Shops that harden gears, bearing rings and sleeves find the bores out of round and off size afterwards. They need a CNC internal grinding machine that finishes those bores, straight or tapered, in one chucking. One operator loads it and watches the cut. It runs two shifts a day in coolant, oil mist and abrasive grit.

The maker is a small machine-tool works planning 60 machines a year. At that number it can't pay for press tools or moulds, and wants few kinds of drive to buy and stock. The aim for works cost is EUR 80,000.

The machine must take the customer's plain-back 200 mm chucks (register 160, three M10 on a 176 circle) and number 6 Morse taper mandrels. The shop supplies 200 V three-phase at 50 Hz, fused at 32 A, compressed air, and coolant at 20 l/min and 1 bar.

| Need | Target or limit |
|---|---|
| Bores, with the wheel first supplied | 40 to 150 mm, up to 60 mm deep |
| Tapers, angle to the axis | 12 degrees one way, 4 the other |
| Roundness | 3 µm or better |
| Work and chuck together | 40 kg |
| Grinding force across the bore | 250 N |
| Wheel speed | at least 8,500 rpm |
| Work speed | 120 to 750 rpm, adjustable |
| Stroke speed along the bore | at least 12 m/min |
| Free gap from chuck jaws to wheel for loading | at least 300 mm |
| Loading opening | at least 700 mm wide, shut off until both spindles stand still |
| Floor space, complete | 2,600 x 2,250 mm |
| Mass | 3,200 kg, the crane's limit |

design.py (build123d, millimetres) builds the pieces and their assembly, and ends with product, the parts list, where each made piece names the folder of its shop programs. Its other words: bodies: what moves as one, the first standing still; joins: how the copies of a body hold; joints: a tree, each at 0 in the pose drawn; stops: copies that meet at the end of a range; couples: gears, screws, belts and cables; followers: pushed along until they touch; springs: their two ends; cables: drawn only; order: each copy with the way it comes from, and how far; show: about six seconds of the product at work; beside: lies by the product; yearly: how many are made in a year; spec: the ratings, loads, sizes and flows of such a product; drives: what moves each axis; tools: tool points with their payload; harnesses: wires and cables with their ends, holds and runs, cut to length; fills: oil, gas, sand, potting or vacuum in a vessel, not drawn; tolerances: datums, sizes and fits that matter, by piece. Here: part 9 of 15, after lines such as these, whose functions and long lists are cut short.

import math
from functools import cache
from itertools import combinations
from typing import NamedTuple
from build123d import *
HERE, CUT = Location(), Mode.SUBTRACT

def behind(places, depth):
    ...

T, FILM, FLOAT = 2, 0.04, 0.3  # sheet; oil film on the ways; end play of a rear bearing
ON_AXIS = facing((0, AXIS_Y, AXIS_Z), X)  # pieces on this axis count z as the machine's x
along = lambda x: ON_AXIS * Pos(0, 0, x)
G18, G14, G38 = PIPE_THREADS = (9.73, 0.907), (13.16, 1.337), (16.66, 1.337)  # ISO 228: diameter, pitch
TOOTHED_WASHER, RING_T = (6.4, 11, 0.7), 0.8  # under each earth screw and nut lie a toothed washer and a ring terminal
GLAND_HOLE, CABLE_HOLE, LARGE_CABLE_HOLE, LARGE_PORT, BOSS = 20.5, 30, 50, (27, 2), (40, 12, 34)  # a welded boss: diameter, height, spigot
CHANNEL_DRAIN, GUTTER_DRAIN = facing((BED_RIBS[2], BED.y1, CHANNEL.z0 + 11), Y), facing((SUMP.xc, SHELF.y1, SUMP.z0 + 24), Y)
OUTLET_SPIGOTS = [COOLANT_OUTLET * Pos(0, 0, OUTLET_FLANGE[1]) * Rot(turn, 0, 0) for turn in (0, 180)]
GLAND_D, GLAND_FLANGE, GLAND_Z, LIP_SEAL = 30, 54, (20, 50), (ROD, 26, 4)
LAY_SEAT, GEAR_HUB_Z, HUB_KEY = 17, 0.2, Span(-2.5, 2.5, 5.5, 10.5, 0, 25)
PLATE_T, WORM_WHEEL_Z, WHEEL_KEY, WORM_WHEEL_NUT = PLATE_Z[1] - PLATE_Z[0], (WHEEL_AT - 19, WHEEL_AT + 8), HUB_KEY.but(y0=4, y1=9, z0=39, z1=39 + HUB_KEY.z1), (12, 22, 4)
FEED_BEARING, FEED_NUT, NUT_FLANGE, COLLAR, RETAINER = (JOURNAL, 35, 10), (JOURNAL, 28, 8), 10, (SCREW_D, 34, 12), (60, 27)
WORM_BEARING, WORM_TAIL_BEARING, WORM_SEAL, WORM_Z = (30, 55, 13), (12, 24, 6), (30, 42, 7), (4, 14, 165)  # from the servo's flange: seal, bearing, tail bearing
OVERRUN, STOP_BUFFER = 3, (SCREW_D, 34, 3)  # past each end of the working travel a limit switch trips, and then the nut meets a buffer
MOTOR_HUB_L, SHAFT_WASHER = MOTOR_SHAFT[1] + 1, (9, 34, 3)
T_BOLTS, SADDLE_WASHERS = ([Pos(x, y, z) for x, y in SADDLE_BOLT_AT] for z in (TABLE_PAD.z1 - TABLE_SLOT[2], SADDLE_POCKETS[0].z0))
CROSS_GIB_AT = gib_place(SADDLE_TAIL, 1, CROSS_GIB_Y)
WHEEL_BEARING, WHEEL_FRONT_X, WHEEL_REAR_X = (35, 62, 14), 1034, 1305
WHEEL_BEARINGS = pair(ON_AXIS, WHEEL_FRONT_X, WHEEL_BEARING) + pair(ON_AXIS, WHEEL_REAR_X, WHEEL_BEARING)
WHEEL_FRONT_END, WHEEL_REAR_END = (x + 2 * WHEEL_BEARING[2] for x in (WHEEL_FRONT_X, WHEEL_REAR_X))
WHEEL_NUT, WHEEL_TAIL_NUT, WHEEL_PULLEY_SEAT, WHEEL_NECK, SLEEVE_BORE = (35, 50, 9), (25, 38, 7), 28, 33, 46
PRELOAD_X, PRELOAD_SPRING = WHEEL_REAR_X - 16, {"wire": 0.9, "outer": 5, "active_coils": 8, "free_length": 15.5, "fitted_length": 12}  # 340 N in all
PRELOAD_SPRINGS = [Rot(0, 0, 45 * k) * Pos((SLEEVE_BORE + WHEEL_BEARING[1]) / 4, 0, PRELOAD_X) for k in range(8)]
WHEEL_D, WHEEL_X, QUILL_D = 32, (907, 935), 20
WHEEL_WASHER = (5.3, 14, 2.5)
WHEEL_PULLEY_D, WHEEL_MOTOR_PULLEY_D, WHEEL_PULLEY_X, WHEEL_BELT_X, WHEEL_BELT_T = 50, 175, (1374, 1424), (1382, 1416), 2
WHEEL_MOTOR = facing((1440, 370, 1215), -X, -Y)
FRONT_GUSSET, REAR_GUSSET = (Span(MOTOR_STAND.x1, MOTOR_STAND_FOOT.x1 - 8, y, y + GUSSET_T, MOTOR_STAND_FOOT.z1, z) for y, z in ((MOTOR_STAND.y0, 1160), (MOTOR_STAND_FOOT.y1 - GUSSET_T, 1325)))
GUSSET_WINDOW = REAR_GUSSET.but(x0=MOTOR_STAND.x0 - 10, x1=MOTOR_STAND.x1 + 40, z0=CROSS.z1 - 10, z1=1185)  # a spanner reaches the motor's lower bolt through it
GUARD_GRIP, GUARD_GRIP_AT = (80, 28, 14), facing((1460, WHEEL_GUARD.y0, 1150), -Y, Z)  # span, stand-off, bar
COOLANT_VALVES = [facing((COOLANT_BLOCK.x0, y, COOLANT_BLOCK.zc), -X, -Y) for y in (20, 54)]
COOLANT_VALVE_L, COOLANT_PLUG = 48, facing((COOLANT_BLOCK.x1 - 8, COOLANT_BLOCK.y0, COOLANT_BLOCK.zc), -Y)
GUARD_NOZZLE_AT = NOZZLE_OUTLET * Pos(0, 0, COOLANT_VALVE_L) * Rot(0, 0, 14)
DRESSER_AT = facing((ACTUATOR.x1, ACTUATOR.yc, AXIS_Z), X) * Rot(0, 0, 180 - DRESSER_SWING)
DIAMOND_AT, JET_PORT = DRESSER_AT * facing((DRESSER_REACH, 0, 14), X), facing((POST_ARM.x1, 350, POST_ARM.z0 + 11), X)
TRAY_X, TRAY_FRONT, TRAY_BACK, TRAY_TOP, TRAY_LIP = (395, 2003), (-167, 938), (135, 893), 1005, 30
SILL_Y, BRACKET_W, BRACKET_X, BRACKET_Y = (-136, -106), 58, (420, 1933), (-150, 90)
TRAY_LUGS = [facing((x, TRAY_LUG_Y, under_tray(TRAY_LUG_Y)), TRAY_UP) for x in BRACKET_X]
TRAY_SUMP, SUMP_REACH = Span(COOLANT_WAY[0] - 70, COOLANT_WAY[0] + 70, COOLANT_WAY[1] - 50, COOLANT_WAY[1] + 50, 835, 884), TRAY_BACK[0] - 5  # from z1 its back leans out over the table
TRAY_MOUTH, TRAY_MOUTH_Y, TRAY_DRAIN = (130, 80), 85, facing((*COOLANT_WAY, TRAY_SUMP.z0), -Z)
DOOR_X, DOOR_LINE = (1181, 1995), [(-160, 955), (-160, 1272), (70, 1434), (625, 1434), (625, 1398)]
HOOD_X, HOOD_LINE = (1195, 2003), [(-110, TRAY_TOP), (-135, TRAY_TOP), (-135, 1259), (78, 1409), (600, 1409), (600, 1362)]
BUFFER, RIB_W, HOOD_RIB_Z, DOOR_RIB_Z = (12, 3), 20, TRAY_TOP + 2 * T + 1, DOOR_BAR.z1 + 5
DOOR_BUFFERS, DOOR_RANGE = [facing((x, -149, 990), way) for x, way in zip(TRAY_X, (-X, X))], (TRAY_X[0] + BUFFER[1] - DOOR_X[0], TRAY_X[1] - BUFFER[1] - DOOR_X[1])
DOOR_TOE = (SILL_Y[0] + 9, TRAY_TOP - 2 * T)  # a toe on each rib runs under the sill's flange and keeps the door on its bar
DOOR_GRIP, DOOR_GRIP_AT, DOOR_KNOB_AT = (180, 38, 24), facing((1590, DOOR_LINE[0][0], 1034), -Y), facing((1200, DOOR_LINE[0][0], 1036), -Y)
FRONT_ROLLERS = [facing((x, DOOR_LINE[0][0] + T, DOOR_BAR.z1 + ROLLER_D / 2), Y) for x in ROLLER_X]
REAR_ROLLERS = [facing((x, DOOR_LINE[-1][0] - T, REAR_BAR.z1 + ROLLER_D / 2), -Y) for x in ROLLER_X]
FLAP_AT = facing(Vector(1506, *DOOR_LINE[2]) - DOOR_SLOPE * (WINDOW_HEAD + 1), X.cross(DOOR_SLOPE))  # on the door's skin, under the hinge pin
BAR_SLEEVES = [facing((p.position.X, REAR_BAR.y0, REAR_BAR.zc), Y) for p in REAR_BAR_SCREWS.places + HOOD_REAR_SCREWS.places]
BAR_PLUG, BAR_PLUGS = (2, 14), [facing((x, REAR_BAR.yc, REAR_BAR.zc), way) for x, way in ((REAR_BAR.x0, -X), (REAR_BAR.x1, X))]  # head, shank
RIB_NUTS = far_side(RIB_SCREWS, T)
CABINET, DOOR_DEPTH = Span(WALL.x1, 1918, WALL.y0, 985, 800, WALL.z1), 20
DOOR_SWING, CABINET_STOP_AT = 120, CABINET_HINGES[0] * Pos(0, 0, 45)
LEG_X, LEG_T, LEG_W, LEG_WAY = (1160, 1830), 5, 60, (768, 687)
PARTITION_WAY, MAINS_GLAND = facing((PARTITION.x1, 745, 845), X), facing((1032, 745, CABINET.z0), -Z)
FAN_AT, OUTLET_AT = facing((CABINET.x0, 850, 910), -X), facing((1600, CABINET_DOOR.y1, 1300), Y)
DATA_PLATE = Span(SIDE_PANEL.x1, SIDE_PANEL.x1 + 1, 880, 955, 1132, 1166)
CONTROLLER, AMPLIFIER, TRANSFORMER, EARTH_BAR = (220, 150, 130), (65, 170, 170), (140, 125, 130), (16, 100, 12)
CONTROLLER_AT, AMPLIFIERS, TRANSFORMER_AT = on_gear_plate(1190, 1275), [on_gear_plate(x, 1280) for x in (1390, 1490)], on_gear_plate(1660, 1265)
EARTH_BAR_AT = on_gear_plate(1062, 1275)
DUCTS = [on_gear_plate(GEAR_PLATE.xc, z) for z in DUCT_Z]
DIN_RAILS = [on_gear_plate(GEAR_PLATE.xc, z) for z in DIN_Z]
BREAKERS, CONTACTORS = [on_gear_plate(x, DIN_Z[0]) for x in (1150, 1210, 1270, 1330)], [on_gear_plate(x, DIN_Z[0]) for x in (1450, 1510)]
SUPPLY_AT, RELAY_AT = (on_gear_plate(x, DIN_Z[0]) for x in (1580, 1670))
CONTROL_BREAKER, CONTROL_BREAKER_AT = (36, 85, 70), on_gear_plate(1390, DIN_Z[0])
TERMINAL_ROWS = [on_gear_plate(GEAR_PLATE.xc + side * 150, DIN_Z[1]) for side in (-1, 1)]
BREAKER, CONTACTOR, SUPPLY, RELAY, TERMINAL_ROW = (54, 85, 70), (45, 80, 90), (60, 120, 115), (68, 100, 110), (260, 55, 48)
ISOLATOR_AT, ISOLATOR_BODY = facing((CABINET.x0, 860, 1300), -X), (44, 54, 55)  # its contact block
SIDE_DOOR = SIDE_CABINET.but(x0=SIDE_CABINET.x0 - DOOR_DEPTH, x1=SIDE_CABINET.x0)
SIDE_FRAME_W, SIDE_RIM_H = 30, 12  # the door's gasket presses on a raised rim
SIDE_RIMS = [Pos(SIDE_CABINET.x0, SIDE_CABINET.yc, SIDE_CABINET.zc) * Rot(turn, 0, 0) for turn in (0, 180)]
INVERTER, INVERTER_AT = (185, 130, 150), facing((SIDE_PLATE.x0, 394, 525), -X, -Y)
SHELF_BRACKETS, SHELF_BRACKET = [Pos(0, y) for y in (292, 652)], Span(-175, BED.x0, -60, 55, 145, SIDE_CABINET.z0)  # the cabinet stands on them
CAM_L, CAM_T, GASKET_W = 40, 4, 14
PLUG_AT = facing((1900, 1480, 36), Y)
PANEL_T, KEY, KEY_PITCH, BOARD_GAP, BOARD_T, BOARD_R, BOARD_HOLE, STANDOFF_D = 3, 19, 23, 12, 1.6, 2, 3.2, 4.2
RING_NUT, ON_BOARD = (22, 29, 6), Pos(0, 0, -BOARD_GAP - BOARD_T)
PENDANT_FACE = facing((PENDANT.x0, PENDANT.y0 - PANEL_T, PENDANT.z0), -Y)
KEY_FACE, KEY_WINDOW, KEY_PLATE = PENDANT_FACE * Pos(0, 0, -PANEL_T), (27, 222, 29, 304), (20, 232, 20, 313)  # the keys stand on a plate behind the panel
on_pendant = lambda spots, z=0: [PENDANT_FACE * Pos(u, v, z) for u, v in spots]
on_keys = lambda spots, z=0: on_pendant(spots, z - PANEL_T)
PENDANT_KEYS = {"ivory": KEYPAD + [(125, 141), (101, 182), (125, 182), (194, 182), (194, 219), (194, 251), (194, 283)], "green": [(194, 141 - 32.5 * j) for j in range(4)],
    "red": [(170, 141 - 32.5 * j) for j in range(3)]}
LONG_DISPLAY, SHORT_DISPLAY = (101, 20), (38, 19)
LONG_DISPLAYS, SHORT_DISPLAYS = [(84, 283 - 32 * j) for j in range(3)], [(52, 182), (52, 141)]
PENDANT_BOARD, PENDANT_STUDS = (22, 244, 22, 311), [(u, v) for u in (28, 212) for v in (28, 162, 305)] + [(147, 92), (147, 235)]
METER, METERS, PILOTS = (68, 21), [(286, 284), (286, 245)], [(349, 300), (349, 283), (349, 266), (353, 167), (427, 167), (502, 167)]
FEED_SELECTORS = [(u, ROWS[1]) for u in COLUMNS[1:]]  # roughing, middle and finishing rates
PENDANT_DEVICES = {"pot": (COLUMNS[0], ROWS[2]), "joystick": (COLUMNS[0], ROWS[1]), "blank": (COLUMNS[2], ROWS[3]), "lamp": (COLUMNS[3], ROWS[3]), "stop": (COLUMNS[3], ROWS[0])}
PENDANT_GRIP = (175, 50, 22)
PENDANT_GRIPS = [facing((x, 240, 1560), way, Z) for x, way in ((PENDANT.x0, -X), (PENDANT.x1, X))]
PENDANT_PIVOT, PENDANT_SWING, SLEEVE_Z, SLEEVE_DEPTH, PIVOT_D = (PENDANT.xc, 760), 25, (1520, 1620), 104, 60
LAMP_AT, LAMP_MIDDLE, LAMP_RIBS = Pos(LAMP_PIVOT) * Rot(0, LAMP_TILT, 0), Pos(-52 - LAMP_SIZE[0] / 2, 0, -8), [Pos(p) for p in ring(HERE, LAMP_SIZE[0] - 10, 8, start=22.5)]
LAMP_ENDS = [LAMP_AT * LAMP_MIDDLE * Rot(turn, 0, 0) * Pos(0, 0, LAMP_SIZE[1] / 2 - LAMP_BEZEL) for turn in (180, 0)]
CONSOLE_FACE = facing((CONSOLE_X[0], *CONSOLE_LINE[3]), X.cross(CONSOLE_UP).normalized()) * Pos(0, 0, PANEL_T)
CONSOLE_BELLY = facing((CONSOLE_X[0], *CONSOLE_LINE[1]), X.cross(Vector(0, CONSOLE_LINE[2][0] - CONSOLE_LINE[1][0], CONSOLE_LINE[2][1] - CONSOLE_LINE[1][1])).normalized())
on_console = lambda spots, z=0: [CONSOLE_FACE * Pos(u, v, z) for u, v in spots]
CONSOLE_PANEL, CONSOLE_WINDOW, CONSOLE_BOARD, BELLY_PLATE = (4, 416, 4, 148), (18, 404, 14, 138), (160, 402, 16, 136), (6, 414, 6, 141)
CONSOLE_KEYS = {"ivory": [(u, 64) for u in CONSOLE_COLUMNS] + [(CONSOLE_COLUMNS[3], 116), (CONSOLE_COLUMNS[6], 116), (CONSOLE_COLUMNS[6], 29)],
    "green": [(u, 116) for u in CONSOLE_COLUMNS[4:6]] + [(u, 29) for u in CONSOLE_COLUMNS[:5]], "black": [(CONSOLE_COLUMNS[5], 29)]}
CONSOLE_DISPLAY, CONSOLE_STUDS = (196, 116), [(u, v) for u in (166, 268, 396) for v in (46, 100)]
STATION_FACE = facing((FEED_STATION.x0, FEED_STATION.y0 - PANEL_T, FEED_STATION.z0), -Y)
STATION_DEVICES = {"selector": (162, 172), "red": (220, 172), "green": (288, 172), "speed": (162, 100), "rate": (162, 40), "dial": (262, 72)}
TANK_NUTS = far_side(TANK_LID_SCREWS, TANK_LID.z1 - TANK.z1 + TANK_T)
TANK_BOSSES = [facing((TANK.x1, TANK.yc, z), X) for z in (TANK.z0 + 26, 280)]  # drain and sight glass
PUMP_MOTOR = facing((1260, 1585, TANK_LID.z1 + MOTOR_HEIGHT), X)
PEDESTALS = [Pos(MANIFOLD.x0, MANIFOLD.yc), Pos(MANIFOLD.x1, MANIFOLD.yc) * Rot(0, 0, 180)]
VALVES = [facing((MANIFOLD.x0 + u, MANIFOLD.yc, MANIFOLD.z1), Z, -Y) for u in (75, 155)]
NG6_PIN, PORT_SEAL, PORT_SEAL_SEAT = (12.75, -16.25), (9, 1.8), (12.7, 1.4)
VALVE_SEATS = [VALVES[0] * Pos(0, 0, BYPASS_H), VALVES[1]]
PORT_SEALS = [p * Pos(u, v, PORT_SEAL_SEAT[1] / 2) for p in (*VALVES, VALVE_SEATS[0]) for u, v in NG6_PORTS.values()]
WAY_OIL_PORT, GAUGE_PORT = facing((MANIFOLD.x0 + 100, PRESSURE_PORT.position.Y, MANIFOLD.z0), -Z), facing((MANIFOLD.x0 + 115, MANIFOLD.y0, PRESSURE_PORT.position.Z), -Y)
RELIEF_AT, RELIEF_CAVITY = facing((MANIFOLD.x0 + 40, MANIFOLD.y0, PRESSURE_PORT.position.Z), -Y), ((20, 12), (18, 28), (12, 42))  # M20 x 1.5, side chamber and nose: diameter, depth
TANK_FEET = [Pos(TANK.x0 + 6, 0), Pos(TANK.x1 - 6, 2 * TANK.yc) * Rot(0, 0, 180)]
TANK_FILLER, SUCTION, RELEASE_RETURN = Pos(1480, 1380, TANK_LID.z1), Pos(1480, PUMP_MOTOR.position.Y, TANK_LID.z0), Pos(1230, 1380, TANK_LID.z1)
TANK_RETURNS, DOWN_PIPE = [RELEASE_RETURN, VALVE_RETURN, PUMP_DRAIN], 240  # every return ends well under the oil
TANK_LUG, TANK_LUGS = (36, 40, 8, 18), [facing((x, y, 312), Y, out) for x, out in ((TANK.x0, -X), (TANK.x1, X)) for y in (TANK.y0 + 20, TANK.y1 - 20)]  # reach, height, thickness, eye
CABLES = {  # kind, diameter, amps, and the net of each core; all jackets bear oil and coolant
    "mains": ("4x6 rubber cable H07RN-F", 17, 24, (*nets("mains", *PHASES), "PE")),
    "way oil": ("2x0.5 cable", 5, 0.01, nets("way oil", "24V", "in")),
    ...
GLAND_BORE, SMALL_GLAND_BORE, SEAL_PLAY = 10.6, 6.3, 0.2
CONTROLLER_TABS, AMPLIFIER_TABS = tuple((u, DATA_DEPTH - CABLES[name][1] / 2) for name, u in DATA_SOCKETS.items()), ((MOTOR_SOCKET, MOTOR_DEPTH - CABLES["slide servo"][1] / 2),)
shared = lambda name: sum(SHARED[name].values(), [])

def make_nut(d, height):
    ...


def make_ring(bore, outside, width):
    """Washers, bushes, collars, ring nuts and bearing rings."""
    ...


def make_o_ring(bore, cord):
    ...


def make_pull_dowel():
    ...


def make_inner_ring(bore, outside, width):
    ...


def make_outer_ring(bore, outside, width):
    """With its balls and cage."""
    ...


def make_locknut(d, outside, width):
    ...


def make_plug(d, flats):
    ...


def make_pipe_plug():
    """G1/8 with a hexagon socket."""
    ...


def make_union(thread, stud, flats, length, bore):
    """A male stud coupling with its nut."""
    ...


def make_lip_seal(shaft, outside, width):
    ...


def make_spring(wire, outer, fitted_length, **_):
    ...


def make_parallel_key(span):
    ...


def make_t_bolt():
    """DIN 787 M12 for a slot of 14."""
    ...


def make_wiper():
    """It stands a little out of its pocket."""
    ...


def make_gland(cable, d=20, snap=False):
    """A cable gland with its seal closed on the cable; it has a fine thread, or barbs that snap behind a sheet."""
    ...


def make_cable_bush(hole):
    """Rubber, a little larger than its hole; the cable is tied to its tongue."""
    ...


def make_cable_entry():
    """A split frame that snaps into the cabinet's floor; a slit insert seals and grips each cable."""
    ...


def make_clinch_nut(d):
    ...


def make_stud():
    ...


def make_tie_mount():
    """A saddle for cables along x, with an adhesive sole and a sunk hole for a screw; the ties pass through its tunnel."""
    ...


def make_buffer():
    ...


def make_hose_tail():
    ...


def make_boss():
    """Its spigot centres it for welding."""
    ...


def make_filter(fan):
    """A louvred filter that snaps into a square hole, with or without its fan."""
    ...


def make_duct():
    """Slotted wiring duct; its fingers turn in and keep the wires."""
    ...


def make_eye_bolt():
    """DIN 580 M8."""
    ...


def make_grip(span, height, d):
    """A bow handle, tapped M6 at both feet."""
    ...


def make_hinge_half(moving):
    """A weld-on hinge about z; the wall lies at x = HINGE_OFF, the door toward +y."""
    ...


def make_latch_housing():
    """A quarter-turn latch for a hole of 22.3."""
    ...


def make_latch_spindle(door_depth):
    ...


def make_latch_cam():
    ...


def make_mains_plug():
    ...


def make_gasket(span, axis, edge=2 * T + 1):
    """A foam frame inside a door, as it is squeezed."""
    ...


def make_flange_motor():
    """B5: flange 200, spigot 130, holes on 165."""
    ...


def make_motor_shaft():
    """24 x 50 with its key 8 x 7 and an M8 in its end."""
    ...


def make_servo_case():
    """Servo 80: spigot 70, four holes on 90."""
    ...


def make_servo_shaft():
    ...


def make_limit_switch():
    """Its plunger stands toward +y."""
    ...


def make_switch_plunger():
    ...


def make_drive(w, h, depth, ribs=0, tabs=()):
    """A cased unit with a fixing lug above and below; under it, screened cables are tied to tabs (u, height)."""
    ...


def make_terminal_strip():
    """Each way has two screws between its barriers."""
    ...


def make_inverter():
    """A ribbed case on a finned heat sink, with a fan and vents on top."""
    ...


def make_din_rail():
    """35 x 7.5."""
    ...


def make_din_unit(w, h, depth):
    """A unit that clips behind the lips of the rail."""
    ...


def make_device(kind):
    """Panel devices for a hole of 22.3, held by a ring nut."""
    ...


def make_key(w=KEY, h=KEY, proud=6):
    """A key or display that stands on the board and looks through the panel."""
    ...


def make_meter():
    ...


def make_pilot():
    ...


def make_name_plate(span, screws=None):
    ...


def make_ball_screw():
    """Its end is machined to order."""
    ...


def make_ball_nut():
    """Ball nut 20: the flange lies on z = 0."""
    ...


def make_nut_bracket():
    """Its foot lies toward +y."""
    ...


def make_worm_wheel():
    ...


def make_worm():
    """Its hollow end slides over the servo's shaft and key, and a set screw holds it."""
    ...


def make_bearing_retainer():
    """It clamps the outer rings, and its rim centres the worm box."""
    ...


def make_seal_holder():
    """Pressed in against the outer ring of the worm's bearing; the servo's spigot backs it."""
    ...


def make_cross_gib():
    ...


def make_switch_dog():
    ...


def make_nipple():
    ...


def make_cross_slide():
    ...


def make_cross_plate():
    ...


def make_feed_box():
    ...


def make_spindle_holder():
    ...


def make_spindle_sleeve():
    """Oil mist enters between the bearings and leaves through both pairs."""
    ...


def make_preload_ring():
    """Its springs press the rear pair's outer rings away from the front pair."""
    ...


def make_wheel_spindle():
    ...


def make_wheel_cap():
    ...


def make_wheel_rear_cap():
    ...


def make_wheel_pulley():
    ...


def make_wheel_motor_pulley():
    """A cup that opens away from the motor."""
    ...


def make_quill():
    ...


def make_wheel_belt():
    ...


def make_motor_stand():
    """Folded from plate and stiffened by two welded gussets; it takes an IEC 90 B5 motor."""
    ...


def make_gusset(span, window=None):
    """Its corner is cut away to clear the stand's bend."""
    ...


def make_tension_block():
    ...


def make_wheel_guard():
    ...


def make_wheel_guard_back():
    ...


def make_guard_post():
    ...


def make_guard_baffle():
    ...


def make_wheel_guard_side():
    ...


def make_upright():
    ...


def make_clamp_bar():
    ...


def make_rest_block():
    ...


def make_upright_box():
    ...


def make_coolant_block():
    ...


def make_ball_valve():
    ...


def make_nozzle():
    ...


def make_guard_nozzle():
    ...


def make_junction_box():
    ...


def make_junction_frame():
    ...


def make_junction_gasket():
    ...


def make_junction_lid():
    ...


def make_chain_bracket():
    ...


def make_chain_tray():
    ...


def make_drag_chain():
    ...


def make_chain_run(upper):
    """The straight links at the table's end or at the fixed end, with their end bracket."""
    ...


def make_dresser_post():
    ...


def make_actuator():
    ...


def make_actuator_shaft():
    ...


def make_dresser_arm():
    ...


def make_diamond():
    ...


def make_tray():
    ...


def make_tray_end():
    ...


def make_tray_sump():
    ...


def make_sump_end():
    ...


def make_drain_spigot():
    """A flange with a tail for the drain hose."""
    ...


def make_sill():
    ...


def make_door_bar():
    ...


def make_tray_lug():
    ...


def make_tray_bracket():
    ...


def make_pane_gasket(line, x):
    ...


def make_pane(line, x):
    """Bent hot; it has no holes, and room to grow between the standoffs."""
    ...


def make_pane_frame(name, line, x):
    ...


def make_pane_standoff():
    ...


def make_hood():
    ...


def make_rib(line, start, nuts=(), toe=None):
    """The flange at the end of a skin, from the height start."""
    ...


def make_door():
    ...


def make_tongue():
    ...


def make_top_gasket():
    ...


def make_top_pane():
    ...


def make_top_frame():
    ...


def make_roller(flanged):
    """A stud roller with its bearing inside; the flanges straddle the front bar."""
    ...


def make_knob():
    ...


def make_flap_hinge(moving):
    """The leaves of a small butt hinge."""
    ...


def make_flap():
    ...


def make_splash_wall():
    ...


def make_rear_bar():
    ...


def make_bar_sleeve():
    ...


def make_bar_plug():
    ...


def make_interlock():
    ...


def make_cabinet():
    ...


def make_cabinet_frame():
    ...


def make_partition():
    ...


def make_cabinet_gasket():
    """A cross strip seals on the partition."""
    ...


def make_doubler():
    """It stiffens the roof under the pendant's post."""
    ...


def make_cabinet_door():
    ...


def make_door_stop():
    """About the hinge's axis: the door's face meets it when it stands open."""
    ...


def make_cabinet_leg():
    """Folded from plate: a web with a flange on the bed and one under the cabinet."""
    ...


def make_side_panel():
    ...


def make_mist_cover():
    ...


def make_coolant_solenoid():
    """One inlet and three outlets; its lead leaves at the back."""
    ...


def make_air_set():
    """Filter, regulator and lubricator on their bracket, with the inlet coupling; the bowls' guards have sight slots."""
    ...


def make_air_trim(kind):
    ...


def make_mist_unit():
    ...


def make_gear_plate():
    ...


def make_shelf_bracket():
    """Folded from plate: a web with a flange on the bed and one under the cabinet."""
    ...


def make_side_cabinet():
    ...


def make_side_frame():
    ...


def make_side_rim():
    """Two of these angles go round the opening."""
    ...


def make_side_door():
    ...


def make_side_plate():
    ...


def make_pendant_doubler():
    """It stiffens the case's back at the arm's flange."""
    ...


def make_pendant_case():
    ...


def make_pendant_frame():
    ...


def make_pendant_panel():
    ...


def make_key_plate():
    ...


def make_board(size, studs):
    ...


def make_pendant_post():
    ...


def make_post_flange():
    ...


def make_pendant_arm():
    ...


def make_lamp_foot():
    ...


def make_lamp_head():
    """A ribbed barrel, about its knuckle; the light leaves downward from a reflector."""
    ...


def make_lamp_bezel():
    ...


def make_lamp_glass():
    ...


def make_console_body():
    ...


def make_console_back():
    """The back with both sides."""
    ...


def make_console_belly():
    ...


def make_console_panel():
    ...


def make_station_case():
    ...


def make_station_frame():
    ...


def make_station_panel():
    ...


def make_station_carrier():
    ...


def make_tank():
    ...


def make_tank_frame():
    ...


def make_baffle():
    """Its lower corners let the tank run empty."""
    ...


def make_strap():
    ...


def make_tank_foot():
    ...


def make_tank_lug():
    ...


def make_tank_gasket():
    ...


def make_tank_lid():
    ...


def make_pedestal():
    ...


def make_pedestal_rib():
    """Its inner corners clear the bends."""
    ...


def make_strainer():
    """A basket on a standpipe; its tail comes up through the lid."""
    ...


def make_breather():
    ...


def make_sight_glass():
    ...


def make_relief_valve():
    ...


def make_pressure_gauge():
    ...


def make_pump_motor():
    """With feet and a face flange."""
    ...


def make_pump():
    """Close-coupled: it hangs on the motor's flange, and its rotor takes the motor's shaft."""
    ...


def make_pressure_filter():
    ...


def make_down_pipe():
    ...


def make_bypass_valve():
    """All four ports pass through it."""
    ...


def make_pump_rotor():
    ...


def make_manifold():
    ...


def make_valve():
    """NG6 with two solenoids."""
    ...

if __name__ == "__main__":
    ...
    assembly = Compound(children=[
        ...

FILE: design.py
        *[place * make_t_bolt() for place in T_BOLTS],  # T-bolt
        *[place * Pos(0, 0, 2.5) * make_nut(12, 10.8) for place in SADDLE_WASHERS],  # Saddle nut
        HERE * make_chain_bracket(),  # Chain bracket-1
        HERE * make_drag_chain(),  # Drag chain-1
        HERE * make_chain_run(True),  # Chain upper run-1
        HERE * make_chain_run(False),  # Chain lower run-1
        HERE * make_chain_tray(),  # Chain tray-1
        HERE * make_cross_slide(),  # Cross slide-1
        CROSS_GIB_AT * make_cross_gib(),  # Cross gib-1
        HERE * make_cross_plate(),  # Cross bearing plate-1
        HERE * make_feed_box(),  # Feed box-1
        HERE * make_spindle_holder(),  # Spindle holder-1
        ON_AXIS * make_spindle_sleeve(),  # Spindle sleeve-1
        ON_AXIS * make_preload_ring(),  # Preload ring-1
        *[ON_AXIS * place * make_spring(**PRELOAD_SPRING) for place in PRELOAD_SPRINGS],  # Preload spring
        *[place * make_outer_ring(*WHEEL_BEARING) for place in WHEEL_BEARINGS],  # Wheel outer ring
        ON_AXIS * make_wheel_cap(),  # Wheel cap-1
        ON_AXIS * make_wheel_rear_cap(),  # Wheel rear cap-1
        HERE * make_motor_stand(),  # Motor stand-1
        HERE * make_gusset(FRONT_GUSSET),  # Front stand gusset-1

        HERE * make_gusset(REAR_GUSSET, GUSSET_WINDOW),  # Rear stand gusset-1
        HERE * make_tension_block(),  # Tension block-1
        WHEEL_MOTOR * make_flange_motor(),  # Wheel motor-1
        HERE * make_wheel_belt(),  # Wheel belt-1
        HERE * make_wheel_guard(),  # Wheel belt guard-1
        HERE * make_wheel_guard_back(),  # Wheel belt guard back-1
        HERE * make_guard_post(),  # Wheel belt guard post-1
        HERE * make_guard_baffle(),  # Wheel belt guard baffle-1
        HERE * make_wheel_guard_side(),  # Wheel belt guard side-1
        GUARD_GRIP_AT * make_grip(*GUARD_GRIP),  # Belt guard grip-1
        HERE * make_upright(),  # Upright-1
        HERE * make_clamp_bar(),  # Clamp bar-1
        HERE * make_rest_block(),  # Rest block-1
        HERE * make_upright_box(),  # Upright box-1
        HERE * make_coolant_block(),  # Coolant block-1
        *[place * make_ball_valve() for place in shared("Coolant valve")],  # Coolant valve
        *[place * make_nozzle() for place in behind(COOLANT_VALVES, -COOLANT_VALVE_L)],  # Coolant nozzle
        GUARD_NOZZLE_AT * make_guard_nozzle(),  # Guard nozzle-1
        ON_AXIS * make_wheel_spindle(),  # Wheel spindle-1
        *[place * make_inner_ring(*WHEEL_BEARING) for place in WHEEL_BEARINGS],  # Wheel inner ring
        *[place * make_locknut(*WHEEL_NUT) for place in [along(WHEEL_FRONT_X - WHEEL_NUT[2]), along(WHEEL_REAR_END)]],  # Wheel bearing locknut
        ON_AXIS * make_wheel_pulley(),  # Wheel pulley-1
        along(WHEEL_PULLEY_X[1]) * make_locknut(*WHEEL_TAIL_NUT),  # Wheel tail locknut-1
        ON_AXIS * make_quill(),  # Quill-1
        along(WHEEL_X[0]) * make_ring(8, WHEEL_D, WHEEL_X[1] - WHEEL_X[0]),  # Grinding wheel-1
        along(WHEEL_X[0] - WHEEL_WASHER[2]) * make_ring(*WHEEL_WASHER),  # Wheel washer-1
        WHEEL_MOTOR * make_motor_shaft(),  # Wheel motor shaft-1
        WHEEL_MOTOR * make_wheel_motor_pulley(),  # Wheel motor pulley-1
        # ---- dresser
        HERE * make_dresser_post(),  # Dresser post-1
        HERE * make_actuator(),  # Dresser actuator-1
        DRESSER_AT * make_actuator_shaft(),  # Dresser shaft-1
        DRESSER_AT * make_dresser_arm(),  # Dresser arm-1
        DIAMOND_AT * make_diamond(),  # Diamond-1
        # ---- tray, hood and door
        *[place * make_tray_bracket() for place in [Pos(x, 0) for x in BRACKET_X]],  # Tray bracket
        HERE * make_tray(),  # Tray-1
        *[place * make_tray_end() for place in [Pos(TRAY_X[0] - T, 0), Pos(TRAY_X[1], 0)]],  # Tray end
        HERE * make_sill(),  # Sill-1
        HERE * make_door_bar(),  # Door bar-1
        HERE * make_tray_sump(),  # Tray sump-1
        *[Pos(x, 0) * make_sump_end() for x in (TRAY_SUMP.x0 - T, TRAY_SUMP.x1)],  # Sump end
        *[place * make_drain_spigot() for place in [TRAY_DRAIN, *OUTLET_SPIGOTS]],  # Drain spigot
        GUTTER_DRAIN * make_hose_tail(),  # Hose tail-1
        *[place * make_tray_lug() for place in TRAY_LUGS],  # Tray lug
        *[place * make_buffer() for place in DOOR_BUFFERS],  # Door buffer
        HERE * make_splash_wall(),  # Splash wall-1
        HERE * make_rear_bar(),  # Rear bar-1
        *[place * make_bar_sleeve() for place in BAR_SLEEVES],  # Bar sleeve
        *[place * make_bar_plug() for place in BAR_PLUGS],  # Bar plug
        HERE * make_interlock(),  # Door interlock-1
        HERE * make_tongue(),  # Interlock tongue-1
        HERE * make_hood(),  # Hood-1
        *[place * make_rib(HOOD_LINE, HOOD_RIB_Z, RIB_NUTS) for place in [Pos(HOOD_X[0], 0), Pos(HOOD_X[1] - T, 0)]],  # Hood rib
        HERE * make_pane(HOOD_LINE, HOOD_X),  # Hood pane-1
        HERE * make_pane_frame("Hood", HOOD_LINE, HOOD_X),  # Hood pane frame-1
        HERE * make_pane_gasket(HOOD_LINE, HOOD_X),  # Hood pane gasket-1
        HERE * make_door(),  # Door-1
        *[place * make_rib(DOOR_LINE, DOOR_RIB_Z, toe=DOOR_TOE) for place in [Pos(DOOR_X[0], 0), Pos(DOOR_X[1] - T, 0)]],  # Door rib
        HERE * make_pane(DOOR_LINE, DOOR_X),  # Door pane-1
        HERE * make_top_pane(),  # Top pane-1
        HERE * make_pane_frame("Door", DOOR_LINE, DOOR_X),  # Door pane frame-1
        HERE * make_top_frame(),  # Top pane frame-1
        *[place * make_pane_standoff() for place in shared("Pane standoff")],  # Pane standoff
        HERE * make_pane_gasket(DOOR_LINE, DOOR_X),  # Door pane gasket-1
        HERE * make_top_gasket(),  # Top pane gasket-1
        *[place * make_roller(True) for place in FRONT_ROLLERS],  # Front roller
        *[place * make_roller(False) for place in REAR_ROLLERS],  # Rear roller
        DOOR_GRIP_AT * make_grip(*DOOR_GRIP),  # Door grip-1
        DOOR_KNOB_AT * make_knob(),  # Door knob-1
        FLAP_AT * make_flap_hinge(False),  # Flap hinge leaf-1
        FLAP_AT * make_flap_hinge(True),  # Flap hinge knuckle-1
        FLAP_AT * make_flap(),  # Flap-1
        # ---- cabinets and air set
        *[place * make_cabinet_leg() for place in [Pos(x, 0) for x in LEG_X]],  # Cabinet leg
        HERE * make_cabinet(),  # Cabinet-1
        HERE * make_cabinet_frame(),  # Cabinet frame-1
        HERE * make_partition(),  # Partition-1
        HERE * make_doubler(),  # Post doubler-1
        FAN_AT * make_filter(True),  # Filter fan-1
        OUTLET_AT * make_filter(False),  # Outlet filter-1
        MAINS_GLAND * make_gland(CABLES["mains"][1], 32, snap=True),  # Mains gland-1
        HERE * make_cable_entry(),  # Cable entry-1
        HERE * make_side_panel(),  # Cabinet side panel-1
        HERE * make_name_plate(DATA_PLATE),  # Data plate-1
        HERE * make_mist_cover(),  # Mist cover-1
        HERE * make_coolant_solenoid(),  # Coolant solenoid-1
        CABINET_STOP_AT * make_door_stop(),  # Cabinet door stop-1
        HERE * make_gear_plate(),  # Gear plate-1
        ISOLATOR_AT * make_device("isolator"),  # Isolator-1
        PLUG_AT * make_mains_plug(),  # Mains plug-1
        CONTROLLER_AT * make_drive(*CONTROLLER, 8, CONTROLLER_TABS),  # Controller-1
        *[place * make_drive(*AMPLIFIER, 8, AMPLIFIER_TABS) for place in AMPLIFIERS],  # Servo amplifier
        TRANSFORMER_AT * make_drive(*TRANSFORMER),  # Transformer-1
        EARTH_BAR_AT * make_drive(*EARTH_BAR),  # Earth bar-1
        *[place * make_duct() for place in DUCTS],  # Cable duct
        *[place * make_din_rail() for place in DIN_RAILS],  # Mounting rail
        *[place * make_din_unit(*BREAKER) for place in BREAKERS],  # Breaker
        CONTROL_BREAKER_AT * make_din_unit(*CONTROL_BREAKER),  # Control breaker-1
        *[place * make_din_unit(*CONTACTOR) for place in CONTACTORS],  # Contactor
        SUPPLY_AT * make_din_unit(*SUPPLY),  # Power supply-1
        RELAY_AT * make_din_unit(*RELAY),  # Safety relay-1
        *[place * make_din_unit(*TERMINAL_ROW) for place in TERMINAL_ROWS],  # Terminal row
        HERE * make_air_set(),  # Air set-1
        HERE * make_air_trim("knob"),  # Regulator knob-1
        HERE * make_air_trim("switch"),  # Pressure switch-1
        HERE * make_mist_unit(),  # Mist unit-1
        *[place * make_shelf_bracket() for place in SHELF_BRACKETS],  # Shelf bracket
        HERE * make_side_cabinet(),  # Inverter cabinet-1
        HERE * make_side_frame(),  # Inverter frame-1
        *[place * make_side_rim() for place in SIDE_RIMS],  # Inverter rim
        HERE * make_side_plate(),  # Inverter plate-1
        INVERTER_AT * make_inverter(),  # Inverter-1
        HERE * make_cabinet_door(),  # Cabinet door-1
        HERE * make_cabinet_gasket(),  # Cabinet gasket-1
        HERE * make_side_door(),  # Inverter door-1
        HERE * make_gasket(SIDE_DOOR.but(x0=SIDE_DOOR.x0 + T, x1=SIDE_DOOR.x1 - SIDE_RIM_H), "x", SIDE_FRAME_W - (T + GASKET_W) / 2),  # Inverter gasket-1
        # ---- stations
        Pos(PENDANT_PIVOT) * make_pendant_post(),  # Pendant post-1
        Pos(PENDANT_PIVOT) * make_post_flange(),  # Post flange-1
        HERE * make_pendant_arm(),  # Pendant arm-1
        HERE * make_pendant_case(),  # Pendant case-1
        HERE * make_pendant_doubler(),  # Pendant doubler-1
        HERE * make_pendant_frame(),  # Pendant frame-1
        PENDANT_FACE * make_pendant_panel(),  # Pendant panel-1
        KEY_FACE * make_key_plate(),  # Key plate-1
        KEY_FACE * ON_BOARD * make_board(PENDANT_BOARD, PENDANT_STUDS),  # Pendant board-1
        *[place * make_key() for place in on_keys(PENDANT_KEYS["red"])],  # Pendant red key
        *[place * make_key(*LONG_DISPLAY, 0) for place in on_keys(LONG_DISPLAYS)],  # Long display
        *[place * make_meter() for place in on_pendant(METERS)],  # Meter
        PENDANT_FACE * Pos(PILOTS[0]) * make_pilot(),  # Wheel change lamp-1
        *[place * make_pilot() for place in on_pendant(PILOTS[1:])],  # Pilot lamp
        *[place * make_device("feed selector") for place in on_pendant(FEED_SELECTORS)],  # Feed selector
        PENDANT_FACE * Pos(PENDANT_DEVICES["blank"]) * make_device("blank"),  # Blanking plug-1
        PENDANT_FACE * Pos(PENDANT_DEVICES["lamp"]) * make_device("button"),  # Power lamp-1
        PENDANT_FACE * Pos(PENDANT_DEVICES["stop"]) * make_device("stop"),  # Emergency stop-1
        *[place * make_grip(*PENDANT_GRIP) for place in PENDANT_GRIPS],  # Pendant grip
        HERE * make_lamp_foot(),  # Lamp foot-1
        LAMP_AT * make_lamp_head(),  # Lamp head-1
        *[place * make_lamp_bezel() for place in LAMP_ENDS],  # Lamp bezel
        LAMP_ENDS[0] * make_lamp_glass(),  # Lamp glass-1
        HERE * make_console_body(),  # Console body-1
        HERE * make_console_back(),  # Console back-1
        CONSOLE_BELLY * make_console_belly(),  # Console belly plate-1
        CONSOLE_FACE * make_console_panel(),  # Console panel-1
        CONSOLE_FACE * ON_BOARD * make_board(CONSOLE_BOARD, CONSOLE_STUDS),  # Console board-1
        *[place * make_key() for place in on_console(CONSOLE_KEYS["black"])],  # Console black key
        HERE * make_station_carrier(),  # Station carrier-1
        HERE * make_station_case(),  # Station case-1
        HERE * make_station_frame(),  # Station frame-1
        STATION_FACE * make_station_panel(),  # Station panel-1
        STATION_FACE * Pos(STATION_DEVICES["red"]) * make_device("button"),  # Station stop button-1
        STATION_FACE * Pos(STATION_DEVICES["green"]) * make_device("button"),  # Station start button-1
        STATION_FACE * Pos(STATION_DEVICES["dial"]) * make_device("dial"),  # Pulse dial-1
        # ---- power unit
        *[place * make_tank_foot() for place in TANK_FEET],  # Tank foot
        HERE * make_tank(),  # Tank-1
        HERE * make_tank_frame(),  # Tank frame-1
        HERE * make_baffle(),  # Baffle-1
        HERE * make_strap(),  # Strap-1
        *[place * make_tank_lug() for place in TANK_LUGS],  # Lifting eye
        *[place * make_clinch_nut(6) for place in TANK_NUTS],  # Clinch nut M6
        HERE * make_tank_gasket(),  # Tank gasket-1
        TANK_BOSSES[1] * Pos(0, 0, BOSS[1]) * make_sight_glass(),  # Sight glass-1
        TANK_FILLER * make_breather(),  # Breather-1
        SUCTION * make_strainer(),  # Strainer-1
        HERE * make_tank_lid(),  # Tank lid-1
        PUMP_MOTOR * make_pump_motor(),  # Pump motor-1
        PUMP_MOTOR * make_pump(),  # Pump-1
        *[place * make_pedestal() for place in PEDESTALS],  # Pedestal
        *[place * make_pedestal_rib() for place in PEDESTALS],  # Pedestal rib
        HERE * make_manifold(),  # Manifold-1
        RELIEF_AT * make_relief_valve(),  # Relief valve-1
        GAUGE_PORT * make_pressure_gauge(),  # Pressure gauge-1
        *[place * make_o_ring(*PORT_SEAL) for place in PORT_SEALS],  # Port seal
        *[place * make_valve() for place in VALVE_SEATS],  # Direction valve
        VALVES[0] * make_bypass_valve(),  # Bypass valve-1
        HERE * make_pressure_filter(),  # Pressure filter-1
        *[place * make_down_pipe() for place in TANK_RETURNS],  # Return pipe
        PUMP_MOTOR * make_motor_shaft(),  # Pump motor shaft-1
        PUMP_MOTOR * make_pump_rotor(),  # Pump rotor-1
        # ---- feed drives, and other pieces that serve in several places
        *[place * make_ball_screw() for place in shared("Ball screw")],  # Ball screw
        *[place * make_ball_nut() for place in shared("Ball nut")],  # Ball nut
        *[place * make_nut_bracket() for place in shared("Nut bracket")],  # Nut bracket
        *[place * make_ring(*COLLAR) for place in shared("Stop collar")],  # Stop collar
        *[place * make_ring(*STOP_BUFFER) for place in shared("Stop buffer")],  # Stop buffer
        *[place * make_inner_ring(*FEED_BEARING) for place in shared("Feed bearing inner ring")],  # Feed bearing inner ring
        *[place * make_outer_ring(*FEED_BEARING) for place in shared("Feed bearing outer ring")],  # Feed bearing outer ring
        *[place * make_bearing_retainer() for place in shared("Bearing retainer")],  # Bearing retainer

        *[place * make_locknut(*FEED_NUT) for place in shared("Ball screw locknut")],  # Ball screw locknut
        *[place * make_worm_wheel() for place in shared("Worm wheel")],  # Worm wheel
        *[place * make_parallel_key(HUB_KEY) for place in shared("Parallel key")],  # Parallel key
        *[place * make_locknut(*WORM_WHEEL_NUT) for place in shared("Worm wheel locknut")],  # Worm wheel locknut
        *[place * make_worm() for place in shared("Worm")],  # Worm
        *[place * make_inner_ring(*WORM_BEARING) for place in shared("Worm bearing inner ring")],  # Worm bearing inner ring
        *[place * make_outer_ring(*WORM_BEARING) for place in shared("Worm bearing outer ring")],  # Worm bearing outer ring
        *[place * make_inner_ring(*WORM_TAIL_BEARING) for place in shared("Worm tail inner ring")],  # Worm tail inner ring
        *[place * make_outer_ring(*WORM_TAIL_BEARING) for place in shared("Worm tail outer ring")],  # Worm tail outer ring
        *[place * make_seal_holder() for place in shared("Seal holder")],  # Seal holder
        *[place * make_lip_seal(*WORM_SEAL) for place in shared("Worm seal")],  # Worm seal
        *[place * make_servo_case() for place in shared("Servo")],  # Servo
        *[place * make_servo_shaft() for place in shared("Servo shaft")],  # Servo shaft
        *[place * make_lip_seal(*LIP_SEAL) for place in shared("Lip seal")],  # Lip seal
        *[place * make_limit_switch() for place in shared("Limit switch")],  # Limit switch
        *[place * make_switch_plunger() for place in shared("Switch plunger")],  # Switch plunger
        *[place * make_switch_dog() for place in shared("Switch dog")],  # Switch dog
        *[place * make_nut(10, 5) for place in shared("Gib nut")],  # Gib nut
        *[place * make_wiper() for place in shared("Wiper")],  # Wiper
        *[place * make_nipple() for place in shared("Nipple")],  # Nipple
        *[place * make_pull_dowel() for place in shared("Dowel")],  # Dowel
        *[place * make_pipe_plug() for place in shared("Pipe plug")],  # Pipe plug
        *[place * make_union(G18, 8, 14, 20, 4) for place in shared("Pipe union")],  # Pipe union
        *[place * make_union(G38, 12, 22, 26, 7) for place in shared("Hose union")],  # Hose union
        *[place * make_boss() for place in shared("Boss")],  # Boss
        *[place * make_plug(LARGE_PORT[0], 24) for place in shared("Screw plug")],  # Screw plug
        *[place * make_ring(13, 24, 2.5) for place in shared("Washer M12")],  # Washer M12
        *[place * make_ring(*SHAFT_WASHER) for place in shared("Shaft washer")],  # Shaft washer
        *[place * make_nut(8, 6.8) for place in shared("Nut M8")],  # Nut M8
        *[place * make_eye_bolt() for place in shared("Eye bolt")],  # Eye bolt
        *[place * make_gland(GLAND_BORE) for place in shared("Cable gland")],  # Cable gland
        *[place * make_gland(SMALL_GLAND_BORE) for place in shared("Small cable gland")],  # Small cable gland
        *[place * make_ring(20, 26, 4) for place in shared("Gland nut")],  # Gland nut
        *[place * make_cable_bush(CABLE_HOLE) for place in shared("Cable bush")],  # Cable bush
        *[place * make_cable_bush(LARGE_CABLE_HOLE) for place in shared("Large cable bush")],  # Large cable bush
        *[place * make_clinch_nut(5) for place in shared("Clinch nut M5")],  # Clinch nut M5
        *[place * make_stud() for place in shared("Stud")],  # Stud
        *[place * make_nut(6, 5.2) for place in shared("Nut M6")],  # Nut M6
        *[place * make_ring(*TOOTHED_WASHER) for place in shared("Toothed washer")],  # Toothed washer
        *[place * make_tie_mount() for place in shared("Tie mount")],  # Tie mount
        *[place * make_junction_box() for place in shared("Junction box")],  # Junction box
        *[place * make_junction_frame() for place in shared("Junction frame")],  # Junction frame
        *[place * make_junction_gasket() for place in shared("Junction gasket")],  # Junction gasket
        *[place * make_junction_lid() for place in shared("Junction lid")],  # Junction lid
        *[place * make_hinge_half(False) for place in shared("Hinge pin")],  # Hinge pin
        *[place * make_hinge_half(True) for place in shared("Hinge socket")],  # Hinge socket
        *[place * make_latch_housing() for place in shared("Latch housing")],  # Latch housing
        *[place * make_latch_spindle(DOOR_DEPTH) for place in shared("Latch spindle")],  # Latch spindle
        *[place * make_latch_cam() for place in shared("Latch cam")],  # Latch cam
        *[place * make_ring(*RING_NUT) for place in shared("Ring nut")],  # Ring nut
        *[place * make_ring(3, STANDOFF_D, BOARD_GAP) for place in shared("Standoff")],  # Standoff
        *[place * make_key() for place in shared("Ivory key")],  # Ivory key
        *[place * make_key() for place in shared("Green key")],  # Green key
        *[place * make_key(*SHORT_DISPLAY, 0) for place in shared("Short display")],  # Short display
        *[place * make_device("selector") for place in shared("Selector")],  # Selector
        *[place * make_device("joystick") for place in shared("Joystick")],  # Joystick
        *[place * make_device("pot") for place in shared("Speed knob")],  # Speed knob
        *[place * make_terminal_strip() for place in shared("Terminal strip")],  # Terminal strip
